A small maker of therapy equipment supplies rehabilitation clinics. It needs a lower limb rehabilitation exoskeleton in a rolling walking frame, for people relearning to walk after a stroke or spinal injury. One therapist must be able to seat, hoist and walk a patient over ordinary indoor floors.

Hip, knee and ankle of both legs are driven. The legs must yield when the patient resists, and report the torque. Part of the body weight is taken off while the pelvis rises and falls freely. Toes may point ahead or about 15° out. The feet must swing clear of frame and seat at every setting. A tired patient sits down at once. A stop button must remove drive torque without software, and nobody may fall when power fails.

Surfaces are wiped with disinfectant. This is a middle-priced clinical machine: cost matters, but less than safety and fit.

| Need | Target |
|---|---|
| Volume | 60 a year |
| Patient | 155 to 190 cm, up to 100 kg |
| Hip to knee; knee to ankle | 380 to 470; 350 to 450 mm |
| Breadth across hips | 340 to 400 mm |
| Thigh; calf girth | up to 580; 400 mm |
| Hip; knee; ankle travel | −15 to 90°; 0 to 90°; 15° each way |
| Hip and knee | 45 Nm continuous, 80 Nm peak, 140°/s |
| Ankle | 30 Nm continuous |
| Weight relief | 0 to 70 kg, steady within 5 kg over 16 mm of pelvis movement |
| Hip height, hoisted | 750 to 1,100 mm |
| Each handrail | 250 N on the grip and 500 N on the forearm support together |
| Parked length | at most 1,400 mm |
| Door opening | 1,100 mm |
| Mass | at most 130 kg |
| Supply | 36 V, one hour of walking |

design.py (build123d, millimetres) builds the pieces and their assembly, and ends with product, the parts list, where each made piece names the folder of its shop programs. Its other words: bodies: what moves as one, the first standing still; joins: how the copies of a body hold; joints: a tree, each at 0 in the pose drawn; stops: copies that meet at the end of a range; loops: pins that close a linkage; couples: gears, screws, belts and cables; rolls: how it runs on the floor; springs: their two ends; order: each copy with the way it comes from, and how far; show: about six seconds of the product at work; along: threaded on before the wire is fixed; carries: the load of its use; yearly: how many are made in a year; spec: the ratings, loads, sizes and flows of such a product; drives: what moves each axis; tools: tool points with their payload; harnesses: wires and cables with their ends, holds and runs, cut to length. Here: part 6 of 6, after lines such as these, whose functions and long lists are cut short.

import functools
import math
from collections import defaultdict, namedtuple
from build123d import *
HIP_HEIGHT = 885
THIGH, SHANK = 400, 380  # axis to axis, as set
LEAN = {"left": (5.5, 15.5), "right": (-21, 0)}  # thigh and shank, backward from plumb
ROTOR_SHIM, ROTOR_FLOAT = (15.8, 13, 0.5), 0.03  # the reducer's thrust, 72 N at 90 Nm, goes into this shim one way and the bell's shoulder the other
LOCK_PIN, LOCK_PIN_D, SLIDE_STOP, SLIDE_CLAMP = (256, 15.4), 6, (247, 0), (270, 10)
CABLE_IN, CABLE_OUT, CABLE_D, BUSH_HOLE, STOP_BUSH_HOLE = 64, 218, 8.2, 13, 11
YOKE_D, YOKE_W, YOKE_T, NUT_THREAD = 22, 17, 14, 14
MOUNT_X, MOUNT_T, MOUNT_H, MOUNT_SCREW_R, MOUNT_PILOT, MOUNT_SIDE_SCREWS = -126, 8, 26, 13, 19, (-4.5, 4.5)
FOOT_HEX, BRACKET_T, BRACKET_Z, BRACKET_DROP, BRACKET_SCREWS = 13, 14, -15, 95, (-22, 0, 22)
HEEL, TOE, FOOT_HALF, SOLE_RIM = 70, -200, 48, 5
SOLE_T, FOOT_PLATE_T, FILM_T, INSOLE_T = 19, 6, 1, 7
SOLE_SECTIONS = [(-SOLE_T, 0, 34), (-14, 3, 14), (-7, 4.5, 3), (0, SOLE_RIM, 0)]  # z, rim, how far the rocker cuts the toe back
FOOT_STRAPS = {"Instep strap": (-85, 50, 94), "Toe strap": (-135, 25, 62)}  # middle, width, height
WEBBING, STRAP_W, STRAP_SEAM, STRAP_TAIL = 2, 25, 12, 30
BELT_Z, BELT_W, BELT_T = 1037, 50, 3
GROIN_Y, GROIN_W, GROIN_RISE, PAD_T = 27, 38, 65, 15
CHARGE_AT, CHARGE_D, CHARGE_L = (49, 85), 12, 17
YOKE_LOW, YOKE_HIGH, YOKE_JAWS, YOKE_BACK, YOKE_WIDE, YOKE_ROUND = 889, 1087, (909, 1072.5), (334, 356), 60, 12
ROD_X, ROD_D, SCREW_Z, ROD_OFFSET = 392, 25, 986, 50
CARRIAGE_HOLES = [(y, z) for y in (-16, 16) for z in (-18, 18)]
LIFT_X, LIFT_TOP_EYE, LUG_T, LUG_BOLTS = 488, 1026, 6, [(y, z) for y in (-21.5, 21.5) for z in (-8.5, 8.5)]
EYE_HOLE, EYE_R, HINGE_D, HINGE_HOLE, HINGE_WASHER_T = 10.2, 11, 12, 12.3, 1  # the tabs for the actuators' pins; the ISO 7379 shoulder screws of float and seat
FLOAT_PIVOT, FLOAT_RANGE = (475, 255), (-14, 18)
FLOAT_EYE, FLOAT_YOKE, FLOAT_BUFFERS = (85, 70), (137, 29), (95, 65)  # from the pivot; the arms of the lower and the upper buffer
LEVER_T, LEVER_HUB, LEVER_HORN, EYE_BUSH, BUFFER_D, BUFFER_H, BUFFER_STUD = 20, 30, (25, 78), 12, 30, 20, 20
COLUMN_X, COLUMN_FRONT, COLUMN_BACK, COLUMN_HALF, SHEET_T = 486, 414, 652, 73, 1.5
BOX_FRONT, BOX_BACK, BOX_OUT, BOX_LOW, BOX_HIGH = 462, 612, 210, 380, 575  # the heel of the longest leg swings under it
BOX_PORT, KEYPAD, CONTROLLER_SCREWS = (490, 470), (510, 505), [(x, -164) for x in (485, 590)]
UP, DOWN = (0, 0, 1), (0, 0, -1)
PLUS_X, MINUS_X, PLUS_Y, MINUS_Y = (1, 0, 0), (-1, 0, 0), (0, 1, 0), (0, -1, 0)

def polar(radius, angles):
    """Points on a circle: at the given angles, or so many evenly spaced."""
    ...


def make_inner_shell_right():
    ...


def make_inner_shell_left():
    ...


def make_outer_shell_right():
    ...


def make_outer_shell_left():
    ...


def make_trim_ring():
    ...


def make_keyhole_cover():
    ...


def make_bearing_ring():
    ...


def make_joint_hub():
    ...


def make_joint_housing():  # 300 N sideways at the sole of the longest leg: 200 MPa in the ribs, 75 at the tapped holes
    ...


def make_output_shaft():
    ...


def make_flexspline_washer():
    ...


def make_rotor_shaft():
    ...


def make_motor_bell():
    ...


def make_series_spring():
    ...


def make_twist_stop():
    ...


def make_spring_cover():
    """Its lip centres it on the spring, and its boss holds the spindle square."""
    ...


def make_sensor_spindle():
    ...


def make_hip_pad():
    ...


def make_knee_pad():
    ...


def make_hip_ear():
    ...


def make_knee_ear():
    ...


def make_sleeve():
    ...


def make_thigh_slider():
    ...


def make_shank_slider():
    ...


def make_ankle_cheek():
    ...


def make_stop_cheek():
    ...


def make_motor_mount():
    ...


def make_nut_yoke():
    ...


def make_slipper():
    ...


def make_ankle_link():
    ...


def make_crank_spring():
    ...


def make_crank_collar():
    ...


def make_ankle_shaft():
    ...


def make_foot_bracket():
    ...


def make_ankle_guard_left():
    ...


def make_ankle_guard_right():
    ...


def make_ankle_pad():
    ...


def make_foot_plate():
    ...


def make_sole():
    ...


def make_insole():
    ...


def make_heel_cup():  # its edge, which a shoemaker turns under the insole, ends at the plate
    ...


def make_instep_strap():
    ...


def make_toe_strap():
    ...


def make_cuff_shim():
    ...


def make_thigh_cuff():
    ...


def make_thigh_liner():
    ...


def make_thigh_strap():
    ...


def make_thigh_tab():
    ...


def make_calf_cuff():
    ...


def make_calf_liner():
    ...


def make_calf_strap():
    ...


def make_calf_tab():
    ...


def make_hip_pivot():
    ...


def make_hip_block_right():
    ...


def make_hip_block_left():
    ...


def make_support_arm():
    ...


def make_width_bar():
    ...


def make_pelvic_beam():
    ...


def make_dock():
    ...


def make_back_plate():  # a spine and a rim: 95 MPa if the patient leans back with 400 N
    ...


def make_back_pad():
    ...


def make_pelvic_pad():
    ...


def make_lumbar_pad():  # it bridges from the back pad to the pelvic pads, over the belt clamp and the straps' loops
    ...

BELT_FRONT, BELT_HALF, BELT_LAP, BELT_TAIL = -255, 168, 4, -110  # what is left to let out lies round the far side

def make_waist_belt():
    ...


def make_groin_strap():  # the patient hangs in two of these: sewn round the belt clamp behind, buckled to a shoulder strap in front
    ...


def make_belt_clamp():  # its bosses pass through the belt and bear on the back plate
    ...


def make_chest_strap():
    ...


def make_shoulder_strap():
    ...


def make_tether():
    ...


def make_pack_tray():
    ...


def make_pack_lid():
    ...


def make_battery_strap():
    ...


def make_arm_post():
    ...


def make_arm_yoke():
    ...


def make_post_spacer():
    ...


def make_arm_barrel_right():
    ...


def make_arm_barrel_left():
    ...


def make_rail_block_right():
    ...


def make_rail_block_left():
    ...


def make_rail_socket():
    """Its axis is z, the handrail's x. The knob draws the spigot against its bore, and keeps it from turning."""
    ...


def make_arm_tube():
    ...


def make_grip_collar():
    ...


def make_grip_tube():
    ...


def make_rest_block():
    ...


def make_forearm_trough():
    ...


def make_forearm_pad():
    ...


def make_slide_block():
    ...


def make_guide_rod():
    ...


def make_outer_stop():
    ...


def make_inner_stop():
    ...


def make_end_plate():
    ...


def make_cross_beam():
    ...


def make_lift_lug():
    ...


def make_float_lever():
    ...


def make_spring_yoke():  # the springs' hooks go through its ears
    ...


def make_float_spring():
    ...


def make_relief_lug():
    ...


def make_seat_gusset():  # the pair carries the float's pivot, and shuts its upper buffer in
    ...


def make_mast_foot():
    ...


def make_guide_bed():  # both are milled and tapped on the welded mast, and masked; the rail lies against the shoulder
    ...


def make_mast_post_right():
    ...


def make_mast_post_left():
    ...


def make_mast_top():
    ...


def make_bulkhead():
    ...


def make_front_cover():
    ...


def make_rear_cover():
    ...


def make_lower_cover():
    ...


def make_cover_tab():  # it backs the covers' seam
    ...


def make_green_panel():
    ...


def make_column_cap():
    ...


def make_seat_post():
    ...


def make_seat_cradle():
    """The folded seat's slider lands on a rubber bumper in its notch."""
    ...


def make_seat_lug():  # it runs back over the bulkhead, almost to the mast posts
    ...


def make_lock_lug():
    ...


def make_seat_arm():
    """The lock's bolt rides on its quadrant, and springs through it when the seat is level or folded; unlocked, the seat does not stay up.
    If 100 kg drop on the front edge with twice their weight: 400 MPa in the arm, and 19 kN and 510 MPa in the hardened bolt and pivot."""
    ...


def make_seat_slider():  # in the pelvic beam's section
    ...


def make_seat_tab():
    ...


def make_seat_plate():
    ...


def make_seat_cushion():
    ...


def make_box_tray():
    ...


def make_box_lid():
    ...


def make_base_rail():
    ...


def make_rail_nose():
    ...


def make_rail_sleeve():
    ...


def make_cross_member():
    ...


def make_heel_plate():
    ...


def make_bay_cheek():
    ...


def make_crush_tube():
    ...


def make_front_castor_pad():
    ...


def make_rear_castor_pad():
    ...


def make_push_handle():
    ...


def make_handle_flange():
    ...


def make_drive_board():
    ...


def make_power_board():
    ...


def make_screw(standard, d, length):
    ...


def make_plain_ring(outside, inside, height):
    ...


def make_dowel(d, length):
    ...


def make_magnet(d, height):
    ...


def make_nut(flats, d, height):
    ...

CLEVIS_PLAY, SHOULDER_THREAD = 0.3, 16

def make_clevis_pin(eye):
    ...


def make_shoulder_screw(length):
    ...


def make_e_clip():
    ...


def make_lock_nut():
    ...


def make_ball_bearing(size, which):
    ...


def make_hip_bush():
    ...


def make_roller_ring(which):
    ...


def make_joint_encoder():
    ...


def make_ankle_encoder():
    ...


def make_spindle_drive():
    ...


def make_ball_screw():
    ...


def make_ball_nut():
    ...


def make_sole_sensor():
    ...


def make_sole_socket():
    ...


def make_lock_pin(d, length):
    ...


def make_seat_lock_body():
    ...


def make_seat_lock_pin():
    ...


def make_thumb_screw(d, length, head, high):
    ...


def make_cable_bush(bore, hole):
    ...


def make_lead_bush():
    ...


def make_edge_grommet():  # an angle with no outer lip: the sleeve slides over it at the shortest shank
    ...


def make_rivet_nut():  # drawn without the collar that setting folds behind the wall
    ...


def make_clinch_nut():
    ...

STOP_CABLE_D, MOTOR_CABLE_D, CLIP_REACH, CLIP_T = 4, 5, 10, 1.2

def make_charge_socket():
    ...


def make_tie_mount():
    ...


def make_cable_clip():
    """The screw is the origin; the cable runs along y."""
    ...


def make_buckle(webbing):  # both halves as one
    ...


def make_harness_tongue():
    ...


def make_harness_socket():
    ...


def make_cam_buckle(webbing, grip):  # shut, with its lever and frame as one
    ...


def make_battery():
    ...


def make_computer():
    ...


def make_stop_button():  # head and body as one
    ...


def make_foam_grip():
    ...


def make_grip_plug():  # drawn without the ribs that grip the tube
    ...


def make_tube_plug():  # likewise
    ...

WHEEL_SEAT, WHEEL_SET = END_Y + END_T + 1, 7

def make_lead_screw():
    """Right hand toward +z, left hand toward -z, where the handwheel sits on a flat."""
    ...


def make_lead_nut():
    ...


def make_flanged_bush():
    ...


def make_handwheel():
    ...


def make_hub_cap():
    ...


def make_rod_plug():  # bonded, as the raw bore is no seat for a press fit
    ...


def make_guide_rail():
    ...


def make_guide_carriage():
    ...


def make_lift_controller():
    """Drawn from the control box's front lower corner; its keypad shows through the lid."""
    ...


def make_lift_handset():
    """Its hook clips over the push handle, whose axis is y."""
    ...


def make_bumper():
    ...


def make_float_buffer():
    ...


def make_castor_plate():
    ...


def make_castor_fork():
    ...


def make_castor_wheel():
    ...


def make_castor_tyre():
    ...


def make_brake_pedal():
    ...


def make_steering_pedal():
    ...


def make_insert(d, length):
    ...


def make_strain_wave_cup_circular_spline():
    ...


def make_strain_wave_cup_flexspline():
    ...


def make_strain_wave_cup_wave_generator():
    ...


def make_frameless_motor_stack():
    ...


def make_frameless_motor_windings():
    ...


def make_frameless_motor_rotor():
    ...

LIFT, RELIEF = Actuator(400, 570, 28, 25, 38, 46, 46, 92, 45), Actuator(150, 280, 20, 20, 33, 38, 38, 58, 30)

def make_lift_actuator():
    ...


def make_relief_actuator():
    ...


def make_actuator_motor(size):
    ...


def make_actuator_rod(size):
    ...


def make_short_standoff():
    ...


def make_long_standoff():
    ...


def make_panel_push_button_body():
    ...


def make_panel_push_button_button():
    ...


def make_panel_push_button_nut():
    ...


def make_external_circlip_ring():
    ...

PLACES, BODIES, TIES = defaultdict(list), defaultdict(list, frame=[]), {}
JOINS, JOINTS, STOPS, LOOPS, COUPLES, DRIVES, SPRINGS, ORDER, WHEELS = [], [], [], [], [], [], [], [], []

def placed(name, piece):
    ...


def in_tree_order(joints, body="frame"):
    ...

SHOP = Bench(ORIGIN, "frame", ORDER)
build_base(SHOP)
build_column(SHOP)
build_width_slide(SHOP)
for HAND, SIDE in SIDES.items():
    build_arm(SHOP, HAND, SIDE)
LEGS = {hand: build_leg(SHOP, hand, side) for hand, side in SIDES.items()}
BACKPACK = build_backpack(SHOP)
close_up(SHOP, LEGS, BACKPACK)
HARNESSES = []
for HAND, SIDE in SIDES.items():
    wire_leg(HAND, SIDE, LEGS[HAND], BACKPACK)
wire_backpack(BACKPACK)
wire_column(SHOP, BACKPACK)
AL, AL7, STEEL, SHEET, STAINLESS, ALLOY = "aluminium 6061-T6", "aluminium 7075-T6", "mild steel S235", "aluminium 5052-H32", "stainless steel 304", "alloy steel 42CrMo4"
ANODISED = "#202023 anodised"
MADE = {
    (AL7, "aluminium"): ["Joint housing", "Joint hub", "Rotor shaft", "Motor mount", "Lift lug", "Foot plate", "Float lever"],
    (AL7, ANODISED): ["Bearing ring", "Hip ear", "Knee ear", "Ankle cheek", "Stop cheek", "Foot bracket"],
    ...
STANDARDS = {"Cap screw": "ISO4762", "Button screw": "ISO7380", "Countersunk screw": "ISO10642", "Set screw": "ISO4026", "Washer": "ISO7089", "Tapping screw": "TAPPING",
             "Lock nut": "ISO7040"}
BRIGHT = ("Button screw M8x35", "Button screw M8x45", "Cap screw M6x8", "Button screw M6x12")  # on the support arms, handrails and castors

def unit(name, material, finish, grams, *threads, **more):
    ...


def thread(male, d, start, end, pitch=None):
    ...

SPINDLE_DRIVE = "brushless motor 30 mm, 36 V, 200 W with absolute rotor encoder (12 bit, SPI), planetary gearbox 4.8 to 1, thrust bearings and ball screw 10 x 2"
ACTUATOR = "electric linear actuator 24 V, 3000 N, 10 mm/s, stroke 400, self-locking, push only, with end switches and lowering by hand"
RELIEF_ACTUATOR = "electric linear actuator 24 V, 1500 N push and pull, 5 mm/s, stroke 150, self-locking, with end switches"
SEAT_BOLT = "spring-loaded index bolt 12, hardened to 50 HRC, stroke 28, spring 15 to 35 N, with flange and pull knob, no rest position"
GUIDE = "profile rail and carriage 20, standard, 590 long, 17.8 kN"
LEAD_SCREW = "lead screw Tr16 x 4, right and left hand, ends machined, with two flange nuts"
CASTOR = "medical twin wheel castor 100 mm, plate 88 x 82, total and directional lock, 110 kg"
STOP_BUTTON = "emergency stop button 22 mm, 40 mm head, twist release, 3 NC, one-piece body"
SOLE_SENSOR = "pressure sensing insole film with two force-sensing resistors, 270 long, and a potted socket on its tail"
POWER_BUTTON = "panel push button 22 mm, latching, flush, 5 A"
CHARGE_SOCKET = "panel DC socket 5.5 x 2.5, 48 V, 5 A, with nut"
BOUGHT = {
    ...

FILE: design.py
    "Spindle drive": unit(SPINDLE_DRIVE, "steel", "black paint", 445, *[thread(False, 3, (x, y, 0), (x, y, -6)) for x, y in polar(MOUNT_SCREW_R, range(45, 360, 90))]),
    "Ball screw": unit(SPINDLE_DRIVE, "bearing steel", "bright steel", 52),
    "Ball nut": unit(SPINDLE_DRIVE, "bearing steel", "bright steel", 32, thread(True, NUT_THREAD, (0, 0, 0), (0, 0, 9), 1)),
    "Sole sensor": unit(SOLE_SENSOR, "PET", "dark grey plastic", 25),
    "Sole socket": unit(SOLE_SENSOR, "PA6", "black plastic", 0.6),
    "Ankle washer": unit("large washer ISO 7093 M6, 6.4 x 18 x 1.6", "steel", "zinc steel", 2.8),
    "Strap washer": unit("washer DIN 522 5.3 x 20 x 1.5", "steel", "zinc steel", 3.4),
    "Pivot washer": unit("shaft end washer 8.4 x 35 x 3, hardened and ground", "steel", "blackened steel", 21.4),
    "Shim ring": unit("shim ring DIN 988 8 x 14 x 0.5", "steel", "bright steel", 0.4),
    "Rotor shim": unit("hardened bearing shim 13 x 15.8 x 0.5, from a set of 0.2 to 0.8 in steps of 0.05", "steel", "bright steel", 0.25),
    "Hip bush": unit("flanged wrapped bush ISO 3547 25 x 28 x 11.5, PTFE lined", "steel", "dark grey", 14.67),
    "Hip lock pin": unit("ball lock pin 6, grip 50, button head, stainless, 16 kN double shear", STAINLESS, "stainless steel", 20),
    "Length lock pin": unit("ball lock pin 6, grip 10, button head, stainless, 16 kN double shear", STAINLESS, "stainless steel", 11),
    "Slide lock pin": unit("ball lock pin 6, grip 30, button head, stainless, 16 kN double shear", STAINLESS, "stainless steel", 15),
    "Seat lock body": unit(SEAT_BOLT, "steel", "zinc steel", 120),
    "Seat lock pin": unit(SEAT_BOLT, "hardened steel", "blackened steel", 95),
    **{f"Shoulder screw {HINGE_D}x{length}": unit(f"shoulder screw ISO 7379 {HINGE_D} x {length}, M10, class 12.9", "hardened alloy steel", "blackened steel", grams,
                                                  thread(True, 10, (0, 0, -length), (0, 0, -length - SHOULDER_THREAD))) for length, grams in ((35, 53), (40, 58))},
    **{f"Dowel {d}x{length}": unit(f"hardened dowel pin {d} m6 x {length}, steel, ISO 8734", "hardened steel", "ground steel", grams)
       for d, length, grams in ((5, 20, 3.1), (6, 16, 3.5), (8, 16, 6.2), (8, 32, 12.5))},
    "Rivet nut": unit("blind rivet nut M4, flat head, sheet 0.5-3, steel", "zinc steel", "zinc steel", 1.38, thread(False, 4, (0, 0, -5.5), (0, 0, -10))),
    "Clinch nut": {"bought": "CLINCH M3"},
    "Thumb screw M6x8": unit("flat knurled thumb screw M6 x 8, head 20, with a nylon tip", "steel", "blackened steel", 12, thread(True, 6, (0, 0, 0), (0, 0, -8))),
    "Thumb screw M6x35": unit("knurled thumb screw M6 x 35, head 13", "steel", "blackened steel", 14, thread(True, 6, (0, 0, 0), (0, 0, -35))),
    "Rail knob": unit("round clamping knob 30 mm with stud M10 x 30", "steel and PA6", "black plastic", 36, thread(True, 10, (0, 0, 0), (0, 0, -30))),
    "Standoff M3x6": unit("male-female hexagon standoff M3 x 6 + 6, 5.5 across flats, brass", "brass", "brass", 1.41, thread(True, 3, (0, 0, -0.75), (0, 0, -6)), thread(False, 3, (0, 0, 6), (0, 0, 1.5))),
    "Standoff M3x12": unit("male-female hexagon standoff M3 x 12 + 6, 5.5 across flats, brass", "brass", "brass", 2.67, thread(True, 3, (0, 0, -0.75), (0, 0, -6)), thread(False, 3, (0, 0, 12), (0, 0, 6))),
    "Lower clevis pin": unit("headed pin 10 x 33 with a groove for an E-clip", "steel", "zinc steel", 28),
    "Upper clevis pin": unit("headed pin 10 x 30 with a groove for an E-clip", "steel", "zinc steel", 26),
    "Relief clevis pin": unit("headed pin 10 x 25 with a groove for an E-clip", "steel", "zinc steel", 23),
    "E clip": {"bought": "DIN6799 8"},
    "Insert M5": {"bought": "INSERT M5x9"},
    "Insert M6": {"bought": "INSERT M6x8"},
    "Cable bush": unit("strain relief bush for 8.2 mm cable, hole 13", "rubber", "black rubber", 1.4),
    "Stop cable bush": unit("strain relief bush for 4 mm cable, hole 11", "rubber", "black rubber", 1),
    "Lead bush": unit("sleeve grommet 4.8 x 5.8, flanged", "silicone", "black rubber", 0.1),
    "Edge grommet": unit("grommet strip, angle section 3 x 3 x 0.8, cut 18 long", "rubber", "black rubber", 0.2),
    "Blind bush": unit("blind grommet, hole 13", "rubber", "black rubber", 1),
    "Cable clip": unit("nylon P-clip for 4 mm cable", "PA6", "black plastic", 0.5),
    "Tie mount": unit("self-adhesive cable tie mount 12.5 x 12.5", "PA6", "black plastic", 0.25),
    "Buckle": unit("adjustable side release buckle for 25 mm webbing, 1 kN", "acetal (POM)", "black plastic", 11),
    "Wide buckle": unit("adjustable side release buckle for 50 mm webbing, 1.5 kN", "acetal (POM)", "black plastic", 22),
    "Harness tongue": unit("tongue for a harness catch, 50 mm webbing, 2 kN", "acetal (POM)", "black plastic", 10),
    "Harness socket": unit("push button harness catch with adjuster, 38 mm webbing, 2 kN", "acetal (POM)", "black plastic", 17),
    "Groin buckle": unit("cam buckle for 38 mm webbing, 3 kN", "aluminium", ANODISED, 45),
    "Belt buckle": unit("cam buckle for 50 mm webbing, 3 kN", "aluminium", ANODISED, 60),
    "Battery": unit("lithium-ion battery pack 36 V, 10 Ah, 10S2P 21700, with protection board and thermistor, 30 A, and a 5 A fuse in its charge lead", "cells in shrink sleeve", "#2a62b8 plastic", 1550),
    "Computer": unit("single board computer with CAN and Wi-Fi, 85 x 56, 12 V, 8 W, with heat sink", "FR4", "#1d5c34 plastic", 85),
    "Power button": unit(POWER_BUTTON, STAINLESS, "stainless steel", 28.8, thread(True, 22, (0, 0, 0), (0, 0, -16), 1)),
    "Power button cap": unit(POWER_BUTTON, STAINLESS, "stainless steel", 4.8),
    "Power button nut": unit(POWER_BUTTON, "nickel brass", "nickel", 5, thread(False, 22, (0, 0, -2), (0, 0, -5), 1)),
    "Charge socket": unit(CHARGE_SOCKET, "PA6", "black plastic", 3, thread(True, CHARGE_D, (0, 0, 0), (0, 0, -10), 1)),
    "Charge socket nut": unit(CHARGE_SOCKET, "nickel brass", "nickel", 1.4, thread(False, CHARGE_D, (0, 0, 0), (0, 0, 2), 1)),
    "Stop button": unit(STOP_BUTTON, "PA6", "red plastic", 45, thread(True, 22, (0, 0, 0), (0, 0, -13), 1.5)),
    "Stop button nut": unit(STOP_BUTTON, "PA6", "grey plastic", 4, thread(False, 22, (0, 0, 0), (0, 0, 6), 1.5)),
    "Lift actuator": unit(ACTUATOR, "aluminium and zinc", "aluminium", 1251),
    "Lift motor": unit(ACTUATOR, "steel", "black paint", 525),
    "Lift rod": unit(ACTUATOR, "stainless steel", "chrome", 1004),
    "Relief actuator": unit(RELIEF_ACTUATOR, "aluminium and zinc", "aluminium", 525),
    "Relief motor": unit(RELIEF_ACTUATOR, "steel", "black paint", 273),
    "Relief rod": unit(RELIEF_ACTUATOR, "stainless steel", "chrome", 370),
    "Float buffer": unit("rubber stop buffer 30 x 20, stud M8 x 20, 55 Shore A, 210 N/mm", "rubber", "black rubber", 33, thread(True, 8, (0, 0, 0), (0, 0, -BUFFER_STUD))),
    "Eye bush": unit("wrapped bush ISO 3547 10 x 12 x 6, PTFE lined", "steel", "dark grey", 1.5),
    "Lift controller": unit("patient lift control box 24 V, 8 A, two channels, with 2.9 Ah battery, fuse, keypad, emergency lowering key, charge and handset sockets and stop input", "ABS", "white plastic", 2700,
                            *[thread(False, 4, (x - BOX_FRONT, y, SHEET_T), (x - BOX_FRONT, y, SHEET_T + 8)) for x, y in CONTROLLER_SCREWS]),
    "Lift handset": unit("patient lift handset, four keys, with spring clip and coiled cord", "ABS", "white plastic", 150),
    "Bumper": unit("self-adhesive rubber bumper 20 x 8", "rubber", "black rubber", 2.5),
    "Hinge washer": unit("thrust washer 12 x 24 x 1, PTFE faced", "steel", "dark grey", 2.5),
    "Rod plug": unit("hole plug 16, flat head 24, chromed", "ABS", "chrome", 2),
    "Hub cap": unit("hole plug 12, head 20", "PA6", "#c9c8bc plastic", 1),
    "Guide rail": unit(GUIDE, "bearing steel", "ground steel", 1304),
    "Guide carriage": unit(GUIDE, "bearing steel", "ground steel", 300, *[thread(False, 5, (-30, y, z), (-24, y, z)) for y, z in CARRIAGE_HOLES]),
    "Lead screw": unit(LEAD_SCREW, "steel C45", "bright steel", 930),
    "Lead nut": unit(LEAD_SCREW, "bronze", "bronze", 150),
    "Rod bush": unit("wrapped bush ISO 3547 25 x 28 x 60, PTFE lined", "steel", "dark grey", 54),
    "Flanged bush": unit("flanged bush 12 x 14 x 16, PTFE lined", "bronze", "bronze", 6),
    "Handwheel": unit("three spoke handwheel 100 mm, bore 12, with revolving handle", "PA6", "black plastic", 140, thread(False, 5, (6, 0, WHEEL_SET), (15.5, 0, WHEEL_SET))),
    "Foam grip": unit("foam grip tube 25 x 35, 290 long", "foam", "#6f7270 foam", 25),
    "Grip plug": unit("tube end plug, chromed, for 25 x 2 tube", "ABS", "chrome", 8),
    "Tube plug": unit("tube plug for 70 x 50 x 4 box section", "HDPE", "grey plastic", 18),
    "Castor plate": unit(CASTOR, "steel", "zinc steel", 300),
    "Castor fork": unit(CASTOR, "PA6", "#d9d9d4 plastic", 190),
    "Castor wheel": unit(CASTOR, "PA6", "#d9d9d4 plastic", 150),
    "Castor tyre": unit(CASTOR, "polyurethane", "#7d838c plastic", 30),
    "Brake pedal": unit(CASTOR, "PA6", "#f0422c plastic", 12),
    "Steering pedal": unit(CASTOR, "PA6", "#35b866 plastic", 10),
}
PIECES = {name: {"folder": name.lower().replace(" ", "_"), "material": material, "finish": finish} for (material, finish), names in MADE.items() for name in names}
for NAME in PLACES:
    KIND, _, SIZE = NAME.rpartition(" ")
    if NAME in BOUGHT:
        PIECES[NAME] = BOUGHT[NAME]
    elif KIND in STANDARDS:
        PIECES[NAME] = {"bought": f"{STANDARDS[KIND]} {SIZE}", **({"finish": "zinc steel"} if NAME in BRIGHT else {})}
    elif NAME not in PIECES:
        PIECES[NAME] = {"bought": f"BEARING {NAME.split()[1]}"}


def stride(left, right, **more):
    move = dict(more)
    for hand, angles in (("left", left), ("right", right)):
        thigh, shank = LEAN[hand]
        move.update({f"{hand} {joint}": angle - drawn for joint, angle, drawn in zip(("hip", "knee", "ankle"), angles, (-thigh, shank - thigh, shank))})
    return move


def tread(hip, knee, ankle):
    """The sole's edges at heel and toe: X below the hip, Y behind it."""
    foot = Location((0, 0, 0), -hip) * Location((THIGH, 0, 0), knee) * Location((SHANK, 0, 0), -ankle)
    return [(foot * Location((BRACKET_DROP + FOOT_PLATE_T - z, y, 0))).position for z, rim, rocker in SOLE_SECTIONS for y in (HEEL + rim, TOE - rim + rocker)]


def floated(rise):
    """The angle of the float's lever that raises its eye so far."""
    x, z = FLOAT_EYE
    return round(math.degrees(math.asin((z + rise) / math.hypot(x, z)) - math.atan2(z, x)), 1)


def walk(poses, seconds):
    """On the floor: the pelvis rides up and down on the float, and the frame rolls on as far as the standing foot goes back."""
    roll, before = 0, None
    for left, right in poses:
        soles = tread(*left) + tread(*right)
        low = max(range(len(soles)), key=lambda k: soles[k].X)
        rise, roll = math.ceil(soles[low].X - HIP_HEIGHT + 1), roll + round(soles[low].Y - (before or soles)[low].Y)
        yield {"move": stride(left, right, lift=rise, float=floated(rise - WALK_RISE), roll=roll), "seconds": seconds if before else 1, "steady": bool(before)}
        before = soles


# Hip, knee and ankle at each tenth of a normal stride, from heel strike
GAIT = [(16, 6, 2), (16, 19, -5), (8, 18, 5), (-1, 12, 7), (-8, 12, 8), (-12, 19, 11), (-7, 34, -3), (9, 64, -15), (21, 53, 2), (22, 17, 0)]
HANGING, HIGH_STEP, WALK_RISE = (0, 5, -10), (62, 80, 12), 15  # the lift is set to the middle of the pelvis's rise and fall
SHOW = list(walk([(GAIT[(k + len(GAIT) // 2) % len(GAIT)], GAIT[k % len(GAIT)]) for k in range(-1, len(GAIT) + 1)], 0.3))
SHOW += [{"move": stride(*legs, lift=110, float=FLOAT_RANGE[0], relief=100), "seconds": 1.2} for legs in ((HANGING, HANGING), (HIGH_STEP, HANGING), (HANGING, HIGH_STEP))]

if __name__ == "__main__":
    assembly = Compound(children=[
        *placed("Joint housing", make_joint_housing()),  # Joint housing
        *placed("Joint hub", make_joint_hub()),  # Joint hub
        *placed("Rotor shaft", make_rotor_shaft()),  # Rotor shaft
        *placed("Motor mount", make_motor_mount()),  # Motor mount
        *placed("Lift lug", make_lift_lug()),  # Lift lug
        *placed("Foot plate", make_foot_plate()),  # Foot plate
        *placed("Float lever", make_float_lever()),  # Float lever
        *placed("Spring yoke", make_spring_yoke()),  # Spring yoke
        *placed("Bearing ring", make_bearing_ring()),  # Bearing ring
        *placed("Hip ear", make_hip_ear()),  # Hip ear
        *placed("Knee ear", make_knee_ear()),  # Knee ear
        *placed("Ankle cheek", make_ankle_cheek()),  # Ankle cheek
        *placed("Foot bracket", make_foot_bracket()),  # Foot bracket
        *placed("Motor bell", make_motor_bell()),  # Motor bell
        *placed("Trim ring", make_trim_ring()),  # Trim ring
        *placed("Slide block", make_slide_block()),  # Slide block
        *placed("Post spacer", make_post_spacer()),  # Post spacer
        *placed("Rail block left", make_rail_block_left()),  # Rail block left
        *placed("Rail block right", make_rail_block_right()),  # Rail block right
        *placed("Seat plate", make_seat_plate()),  # Seat plate
        *placed("Seat slider", make_seat_slider()),  # Seat slider
        *placed("Spring cover", make_spring_cover()),  # Spring cover
        *placed("Sleeve", make_sleeve()),  # Sleeve
        *placed("Thigh slider", make_thigh_slider()),  # Thigh slider
        *placed("Shank slider", make_shank_slider()),  # Shank slider
        *placed("Hip block left", make_hip_block_left()),  # Hip block left
        *placed("Hip block right", make_hip_block_right()),  # Hip block right
        *placed("Width bar", make_width_bar()),  # Width bar
        *placed("Pelvic beam", make_pelvic_beam()),  # Pelvic beam
        *placed("Dock", make_dock()),  # Dock
        *placed("Back plate", make_back_plate()),  # Back plate
        *placed("Grip collar", make_grip_collar()),  # Grip collar
        *placed("Belt clamp", make_belt_clamp()),  # Belt clamp
        *placed("Thigh cuff", make_thigh_cuff()),  # Thigh cuff
        *placed("Calf cuff", make_calf_cuff()),  # Calf cuff
        *placed("Support arm", make_support_arm()),  # Support arm
        *placed("Arm yoke", make_arm_yoke()),  # Arm yoke
        *placed("Arm barrel left", make_arm_barrel_left()),  # Arm barrel left
        *placed("Arm barrel right", make_arm_barrel_right()),  # Arm barrel right
        *placed("End plate", make_end_plate()),  # End plate
        *placed("Cross beam", make_cross_beam()),  # Cross beam
        *placed("Battery strap", make_battery_strap()),  # Battery strap
        *placed("Output shaft", make_output_shaft()),  # Output shaft
        *placed("Series spring", make_series_spring()),  # Series spring
        *placed("Crank spring", make_crank_spring()),  # Crank spring
        *placed("Ankle shaft", make_ankle_shaft()),  # Ankle shaft
        *placed("Hip pivot", make_hip_pivot()),  # Hip pivot
        *placed("Nut yoke", make_nut_yoke()),  # Nut yoke
        *placed("Flexspline washer", make_flexspline_washer()),  # Flexspline washer
        *placed("Sensor spindle", make_sensor_spindle()),  # Sensor spindle
        *placed("Inner stop", make_inner_stop()),  # Inner stop
        *placed("Outer stop", make_outer_stop()),  # Outer stop
        *placed("Arm post", make_arm_post()),  # Arm post
        *placed("Guide rod", make_guide_rod()),  # Guide rod
        *placed("Rail socket", make_rail_socket()),  # Rail socket
        *placed("Arm tube", make_arm_tube()),  # Arm tube
        *placed("Grip tube", make_grip_tube()),  # Grip tube
        *placed("Ankle link", make_ankle_link()),  # Ankle link
        *placed("Slipper", make_slipper()),  # Slipper
        *placed("Crank collar", make_crank_collar()),  # Crank collar
        *placed("Base rail", make_base_rail()),  # Base rail
        *placed("Rail sleeve", make_rail_sleeve()),  # Rail sleeve
        *placed("Cross member", make_cross_member()),  # Cross member
        *placed("Crush tube", make_crush_tube()),  # Crush tube
        *placed("Front castor pad", make_front_castor_pad()),  # Front castor pad
        *placed("Rear castor pad", make_rear_castor_pad()),  # Rear castor pad
        *placed("Heel plate", make_heel_plate()),  # Heel plate
        *placed("Bay cheek", make_bay_cheek()),  # Bay cheek
        *placed("Mast foot", make_mast_foot()),  # Mast foot
        *placed("Mast post left", make_mast_post_left()),  # Mast post left
        *placed("Mast post right", make_mast_post_right()),  # Mast post right
        *placed("Mast top", make_mast_top()),  # Mast top
        *placed("Bulkhead", make_bulkhead()),  # Bulkhead
        *placed("Seat gusset", make_seat_gusset()),  # Seat gusset
        *placed("Seat post", make_seat_post()),  # Seat post
        *placed("Guide bed", make_guide_bed()),  # Guide bed
        *placed("Relief lug", make_relief_lug()),  # Relief lug
        *placed("Cover tab", make_cover_tab()),  # Cover tab
        *placed("Seat lug", make_seat_lug()),  # Seat lug
        *placed("Lock lug", make_lock_lug()),  # Lock lug
        *placed("Seat tab", make_seat_tab()),  # Seat tab
        *placed("Seat arm", make_seat_arm()),  # Seat arm
        *placed("Float spring", make_float_spring()),  # Float spring
        *placed("Push handle", make_push_handle()),  # Push handle
        *placed("Handle flange", make_handle_flange()),  # Handle flange
        *placed("Front cover", make_front_cover()),  # Front cover
        *placed("Rear cover", make_rear_cover()),  # Rear cover
        *placed("Lower cover", make_lower_cover()),  # Lower cover
        *placed("Box tray", make_box_tray()),  # Box tray
        *placed("Box lid", make_box_lid()),  # Box lid
        *placed("Inner shell left", make_inner_shell_left()),  # Inner shell left
        *placed("Inner shell right", make_inner_shell_right()),  # Inner shell right
        *placed("Outer shell left", make_outer_shell_left()),  # Outer shell left
        *placed("Outer shell right", make_outer_shell_right()),  # Outer shell right
        *placed("Pack tray", make_pack_tray()),  # Pack tray
        *placed("Pack lid", make_pack_lid()),  # Pack lid
        *placed("Rest block", make_rest_block()),  # Rest block
        *placed("Ankle guard left", make_ankle_guard_left()),  # Ankle guard left
        *placed("Ankle guard right", make_ankle_guard_right()),  # Ankle guard right
        *placed("Keyhole cover", make_keyhole_cover()),  # Keyhole cover
        *placed("Rail nose", make_rail_nose()),  # Rail nose
        *placed("Seat cradle", make_seat_cradle()),  # Seat cradle
        *placed("Column cap", make_column_cap()),  # Column cap
        *placed("Forearm trough", make_forearm_trough()),  # Forearm trough
        *placed("Green panel", make_green_panel()),  # Green panel
        *placed("Hip pad", make_hip_pad()),  # Hip pad
        *placed("Knee pad", make_knee_pad()),  # Knee pad
        *placed("Ankle pad", make_ankle_pad()),  # Ankle pad
        *placed("Sole", make_sole()),  # Sole
        *placed("Insole", make_insole()),  # Insole
        *placed("Thigh liner", make_thigh_liner()),  # Thigh liner
        *placed("Calf liner", make_calf_liner()),  # Calf liner
        *placed("Forearm pad", make_forearm_pad()),  # Forearm pad
        *placed("Back pad", make_back_pad()),  # Back pad
        *placed("Pelvic pad", make_pelvic_pad()),  # Pelvic pad
        *placed("Lumbar pad", make_lumbar_pad()),  # Lumbar pad
        *placed("Seat cushion", make_seat_cushion()),  # Seat cushion
        *placed("Heel cup", make_heel_cup()),  # Heel cup
        *placed("Instep strap", make_instep_strap()),  # Instep strap
        *placed("Toe strap", make_toe_strap()),  # Toe strap
        *placed("Thigh strap", make_thigh_strap()),  # Thigh strap
        *placed("Calf strap", make_calf_strap()),  # Calf strap
        *placed("Waist belt", make_waist_belt()),  # Waist belt
        *placed("Groin strap", make_groin_strap()),  # Groin strap
        *placed("Shoulder strap", make_shoulder_strap()),  # Shoulder strap
        *placed("Tether", make_tether()),  # Tether
        *placed("Chest strap", make_chest_strap()),  # Chest strap
        *placed("Calf tab", make_calf_tab()),  # Calf tab
        *placed("Thigh tab", make_thigh_tab()),  # Thigh tab
        *placed("Cuff shim", make_cuff_shim()),  # Cuff shim
        *placed("Stop cheek", make_stop_cheek()),  # Stop cheek
        *placed("Twist stop", make_twist_stop()),  # Twist stop
        *placed("Drive board", make_drive_board()),  # Drive board
        *placed("Power board", make_power_board()),  # Power board
        *placed("Tube plug", make_tube_plug()),  # Tube plug
        *placed("Castor fork", make_castor_fork()),  # Castor fork
        *placed("Castor wheel", make_castor_wheel()),  # Castor wheel
        *placed("Castor tyre", make_castor_tyre()),  # Castor tyre
        *placed("Brake pedal", make_brake_pedal()),  # Brake pedal
        *placed("Steering pedal", make_steering_pedal()),  # Steering pedal
        *placed("Castor plate", make_castor_plate()),  # Castor plate
        *placed("Button screw M6x12", make_screw("ISO7380", 6, 12)),  # Button screw M6x12
        *placed("Rivet nut", make_rivet_nut()),  # Rivet nut
        *placed("Washer M10", make_plain_ring(20, 10.5, 2)),  # Washer M10
        *placed("Cap screw M10x100", make_screw("ISO4762", 10, 100)),  # Cap screw M10x100
        *placed("Lock nut M10", make_lock_nut()),  # Lock nut M10
        *placed("Guide carriage", make_guide_carriage()),  # Guide carriage
        *placed("Guide rail", make_guide_rail()),  # Guide rail
        *placed("Cap screw M5x14", make_screw("ISO4762", 5, 14)),  # Cap screw M5x14
        *placed("Cap screw M5x25", make_screw("ISO4762", 5, 25)),  # Cap screw M5x25
        *placed("Cable clip", make_cable_clip()),  # Cable clip
        *placed("Button screw M4x8", make_screw("ISO7380", 4, 8)),  # Button screw M4x8
        *placed("Tie mount", make_tie_mount()),  # Tie mount
        *placed("Lift actuator", make_lift_actuator()),  # Lift actuator
        *placed("Lift rod", make_actuator_rod(LIFT)),  # Lift rod
        *placed("Lift motor", make_actuator_motor(LIFT)),  # Lift motor
        *placed("Relief actuator", make_relief_actuator()),  # Relief actuator
        *placed("Relief rod", make_actuator_rod(RELIEF)),  # Relief rod
        *placed("Relief motor", make_actuator_motor(RELIEF)),  # Relief motor
        *placed("Relief clevis pin", make_clevis_pin(RELIEF.eye)),  # Relief clevis pin
        *placed("Float buffer", make_float_buffer()),  # Float buffer
        *placed("Eye bush", make_plain_ring(EYE_BUSH + 0.05, 10.05, LUG_T)),  # Eye bush

        *placed("Shoulder screw 12x35", make_shoulder_screw(35)),  # Shoulder screw 12x35
        *placed("Shoulder screw 12x40", make_shoulder_screw(40)),  # Shoulder screw 12x40
        *placed("Upper clevis pin", make_clevis_pin(LIFT.rod)),  # Upper clevis pin
        *placed("E clip", make_e_clip()),  # E clip
        *placed("Lower clevis pin", make_clevis_pin(LIFT.eye)),  # Lower clevis pin
        *placed("Cap screw M6x20", make_screw("ISO4762", 6, 20)),  # Cap screw M6x20
        *placed("Button screw M4x12", make_screw("ISO7380", 4, 12)),  # Button screw M4x12
        *placed("Stop button", make_stop_button()),  # Stop button
        *placed("Stop button nut", make_nut(27, 22, 6)),  # Stop button nut
        *placed("Stop cable bush", make_cable_bush(STOP_CABLE_D, STOP_BUSH_HOLE)),  # Stop cable bush
        *placed("Cap screw M4x12", make_screw("ISO4762", 4, 12)),  # Cap screw M4x12
        *placed("Clinch nut", make_clinch_nut()),  # Clinch nut
        *placed("Button screw M4x16", make_screw("ISO7380", 4, 16)),  # Button screw M4x16
        *placed("Lift controller", make_lift_controller()),  # Lift controller
        *placed("Lift handset", make_lift_handset()),  # Lift handset
        *placed("Bumper", make_bumper()),  # Bumper
        *placed("Hinge washer", make_plain_ring(24, HINGE_HOLE, HINGE_WASHER_T)),  # Hinge washer
        *placed("Rod plug", make_rod_plug()),  # Rod plug
        *placed("Button screw M3x5", make_screw("ISO7380", 3, 5)),  # Button screw M3x5
        *placed("Cap screw M4x10", make_screw("ISO4762", 4, 10)),  # Cap screw M4x10
        *placed("Slide lock pin", make_lock_pin(LOCK_PIN_D, 37)),  # Slide lock pin
        *placed("Seat lock body", make_seat_lock_body()),  # Seat lock body
        *placed("Seat lock pin", make_seat_lock_pin()),  # Seat lock pin
        *placed("Set screw M6x6", make_screw("ISO4026", 6, 6)),  # Set screw M6x6
        *placed("Set screw M6x8", make_screw("ISO4026", 6, 8)),  # Set screw M6x8
        *placed("Lead screw", make_lead_screw()),  # Lead screw
        *placed("Rod bush", make_plain_ring(ROD_D + 3.06, ROD_D + 0.06, YOKE_WIDE)),  # Rod bush
        *placed("Lead nut", make_lead_nut()),  # Lead nut
        *placed("Flanged bush", make_flanged_bush()),  # Flanged bush
        *placed("Button screw M8x30", make_screw("ISO7380", 8, 30)),  # Button screw M8x30
        *placed("Handwheel", make_handwheel()),  # Handwheel
        *placed("Hub cap", make_hub_cap()),  # Hub cap
        *placed("Set screw M5x10", make_screw("ISO4026", 5, 10)),  # Set screw M5x10
        *placed("Cap screw M8x25", make_screw("ISO4762", 8, 25)),  # Cap screw M8x25
        *placed("Set screw M8x12", make_screw("ISO4026", 8, 12)),  # Set screw M8x12
        *placed("Countersunk screw M5x30", make_screw("ISO10642", 5, 30)),  # Countersunk screw M5x30
        *placed("Button screw M8x35", make_screw("ISO7380", 8, 35)),  # Button screw M8x35
        *placed("Rail knob", make_thumb_screw(10, 30, 30, 24)),  # Rail knob
        *placed("Cap screw M6x8", make_screw("ISO4762", 6, 8)),  # Cap screw M6x8
        *placed("Insert M5", make_insert(5, 9)),  # Insert M5
        *placed("Insert M6", make_insert(6, 8)),  # Insert M6
        *placed("Button screw M5x12", make_screw("ISO7380", 5, 12)),  # Button screw M5x12
        *placed("Set screw M6x45", make_screw("ISO4026", 6, 45)),  # Set screw M6x45
        *placed("Foam grip", make_foam_grip()),  # Foam grip
        *placed("Grip plug", make_grip_plug()),  # Grip plug
        *placed("Thumb screw M6x35", make_thumb_screw(6, 35, 13, 8)),  # Thumb screw M6x35
        *placed("Roller bearing outer ring", make_roller_ring("outer")),  # Roller bearing outer ring
        *placed("Roller bearing inner ring", make_roller_ring("inner")),  # Roller bearing inner ring
        *placed("Bearing 6804 inner ring", make_ball_bearing("6804", "inner")),  # Bearing 6804 inner ring
        *placed("Bearing 6804 outer ring", make_ball_bearing("6804", "outer")),  # Bearing 6804 outer ring
        *placed("Circlip", make_external_circlip_ring()),  # Circlip
        *placed("Bearing 688 inner ring", make_ball_bearing("688", "inner")),  # Bearing 688 inner ring
        *placed("Bearing 688 outer ring", make_ball_bearing("688", "outer")),  # Bearing 688 outer ring
        *placed("Flexspline", make_strain_wave_cup_flexspline()),  # Flexspline
        *placed("Cap screw M4x14", make_screw("ISO4762", 4, 14)),  # Cap screw M4x14
        *placed("Circular spline", make_strain_wave_cup_circular_spline()),  # Circular spline
        *placed("Cap screw M4x16", make_screw("ISO4762", 4, 16)),  # Cap screw M4x16
        *placed("Motor rotor", make_frameless_motor_rotor()),  # Motor rotor
        *placed("Wave generator", make_strain_wave_cup_wave_generator()),  # Wave generator
        *placed("Set screw M4x6", make_screw("ISO4026", 4, 6)),  # Set screw M4x6
        *placed("Bearing 6801 inner ring", make_ball_bearing("6801", "inner")),  # Bearing 6801 inner ring
        *placed("Bearing 6801 outer ring", make_ball_bearing("6801", "outer")),  # Bearing 6801 outer ring
        *placed("Motor stator", make_frameless_motor_stack()),  # Motor stator
        *placed("Motor windings", make_frameless_motor_windings()),  # Motor windings
        *placed("Lead bush", make_lead_bush()),  # Lead bush
        *placed("Encoder ring", make_plain_ring(18, 12.04, 3)),  # Encoder ring
        *placed("Joint encoder", make_joint_encoder()),  # Joint encoder
        *placed("Button screw M3x6", make_screw("ISO7380", 3, 6)),  # Button screw M3x6
        *placed("Countersunk screw M5x14", make_screw("ISO10642", 5, 14)),  # Countersunk screw M5x14
        *placed("Standoff M3x6", make_short_standoff()),  # Standoff M3x6
        *placed("Standoff M3x12", make_long_standoff()),  # Standoff M3x12
        *placed("Dowel 5x20", make_dowel(5, 20)),  # Dowel 5x20
        *placed("Spindle drive", make_spindle_drive()),  # Spindle drive
        *placed("Ball screw", make_ball_screw()),  # Ball screw
        *placed("Ball nut", make_ball_nut()),  # Ball nut
        *placed("Cap screw M3x12", make_screw("ISO4762", 3, 12)),  # Cap screw M3x12
        *placed("Magnet 6x2.5", make_magnet(6, 2.5)),  # Magnet 6x2.5
        *placed("Dowel 8x32", make_dowel(8, 32)),  # Dowel 8x32
        *placed("Dowel 8x16", make_dowel(8, 16)),  # Dowel 8x16
        *placed("Bearing 6002 inner ring", make_ball_bearing("6002", "inner")),  # Bearing 6002 inner ring
        *placed("Bearing 6002 outer ring", make_ball_bearing("6002", "outer")),  # Bearing 6002 outer ring
        *placed("Countersunk screw M3x6", make_screw("ISO10642", 3, 6)),  # Countersunk screw M3x6
        *placed("Countersunk screw M3x8", make_screw("ISO10642", 3, 8)),  # Countersunk screw M3x8
        *placed("Edge grommet", make_edge_grommet()),  # Edge grommet
        *placed("Ankle encoder", make_ankle_encoder()),  # Ankle encoder
        *placed("Countersunk screw M5x20", make_screw("ISO10642", 5, 20)),  # Countersunk screw M5x20
        *placed("Magnet 4x2", make_magnet(4, 2)),  # Magnet 4x2
        *placed("Button screw M5x8", make_screw("ISO7380", 5, 8)),  # Button screw M5x8
        *placed("Washer M4", make_plain_ring(9, 4.3, 0.8)),  # Washer M4
        *placed("Length lock pin", make_lock_pin(LOCK_PIN_D, 17)),  # Length lock pin
        *placed("Hip lock pin", make_lock_pin(LOCK_PIN_D, 56)),  # Hip lock pin
        *placed("Thumb screw M6x8", make_thumb_screw(6, 8, 20, 5)),  # Thumb screw M6x8
        *placed("Button screw M5x16", make_screw("ISO7380", 5, 16)),  # Button screw M5x16
        *placed("Sole sensor", make_sole_sensor()),  # Sole sensor
        *placed("Buckle", make_buckle(STRAP_W)),  # Buckle
        *placed("Wide buckle", make_buckle(FOOT_STRAPS["Instep strap"][1])),  # Wide buckle
        *placed("Harness socket", make_harness_socket()),  # Harness socket
        *placed("Harness tongue", make_harness_tongue()),  # Harness tongue
        *placed("Sole socket", make_sole_socket()),  # Sole socket
        *placed("Hip bush", make_hip_bush()),  # Hip bush
        *placed("Rotor shim", make_plain_ring(*ROTOR_SHIM)),  # Rotor shim
        *placed("Ankle washer", make_plain_ring(18, 6.4, 1.6)),  # Ankle washer
        *placed("Dowel 6x16", make_dowel(6, 16)),  # Dowel 6x16
        *placed("Pivot washer", make_plain_ring(35, 8.4, 3)),  # Pivot washer
        *placed("Shim ring", make_plain_ring(14, 8.1, 0.5)),  # Shim ring
        *placed("Strap washer", make_plain_ring(20, 5.3, 1.5)),  # Strap washer
        *placed("Button screw M8x16", make_screw("ISO7380", 8, 16)),  # Button screw M8x16
        *placed("Tapping screw 2.9x9.5", make_screw("TAPPING", 2.9, 9.5)),  # Tapping screw 2.9x9.5
        *placed("Computer", make_computer()),  # Computer
        *placed("Charge socket", make_charge_socket()),  # Charge socket
        *placed("Charge socket nut", make_nut(15, CHARGE_D, 2)),  # Charge socket nut
        *placed("Battery", make_battery()),  # Battery
        *placed("Power button", make_panel_push_button_body()),  # Power button
        *placed("Power button cap", make_panel_push_button_button()),  # Power button cap
        *placed("Power button nut", make_panel_push_button_nut()),  # Power button nut
        *placed("Cable bush", make_cable_bush(CABLE_D, BUSH_HOLE)),  # Cable bush
        *placed("Blind bush", make_cable_bush(0, BUSH_HOLE)),  # Blind bush
        *placed("Button screw M3x10", make_screw("ISO7380", 3, 10)),  # Button screw M3x10
        *placed("Tapping screw 2.9x13", make_screw("TAPPING", 2.9, 13)),  # Tapping screw 2.9x13
        *placed("Belt buckle", make_cam_buckle(BELT_W, BELT_LAP + BELT_T)),  # Belt buckle
        *placed("Groin buckle", make_cam_buckle(GROIN_W, BELT_T)),  # Groin buckle
        *placed("Washer M5", make_plain_ring(10, 5.3, 1)),  # Washer M5
        *placed("Cap screw M5x16", make_screw("ISO4762", 5, 16)),  # Cap screw M5x16
        *placed("Cap screw M5x10", make_screw("ISO4762", 5, 10)),  # Cap screw M5x10
        *placed("Countersunk screw M5x10", make_screw("ISO10642", 5, 10)),  # Countersunk screw M5x10
        *placed("Cap screw M10x25", make_screw("ISO4762", 10, 25)),  # Cap screw M10x25
        *placed("Button screw M5x20", make_screw("ISO7380", 5, 20)),  # Button screw M5x20
        *placed("Button screw M5x30", make_screw("ISO7380", 5, 30)),  # Button screw M5x30
        *placed("Button screw M6x16", make_screw("ISO7380", 6, 16)),  # Button screw M6x16
        *placed("Button screw M8x45", make_screw("ISO7380", 8, 45)),  # Button screw M8x45
        *placed("Button screw M6x50", make_screw("ISO7380", 6, 50)),  # Button screw M6x50
        *placed("Countersunk screw M6x20", make_screw("ISO10642", 6, 20)),  # Countersunk screw M6x20
    ])

product = {
    "name": "Lower limb rehabilitation exoskeleton with walking frame",
    "yearly": 60,
    "pieces": PIECES,
    "bodies": dict(BODIES),
    "joins": JOINS,
    "joints": in_tree_order(JOINTS),
    "stops": STOPS,
    "loops": LOOPS,
    "couples": COUPLES,
    "springs": SPRINGS,
    "drives": DRIVES,
    "tools": [{"on": "Back plate-1", "at": [0, 0, BELT_Z], "payload_kg": 100}],
    "rolls": {"along": list(MINUS_X), "wheels": WHEELS},
    "harnesses": HARNESSES,
    "order": ORDER,
    "show": SHOW,
    "carries": [{"on": ["Belt clamp-1"], "newtons": 1000}],  # the patient hangs in the harness, which this clamp holds
    "spec": {"grams": 103000,
             "volts": 36,
             "loads": [{"on": "Grip tube-1", "newtons": 250, "way": list(DOWN)}, {"on": "Rest block-1", "newtons": 500, "way": list(DOWN)}]},
}
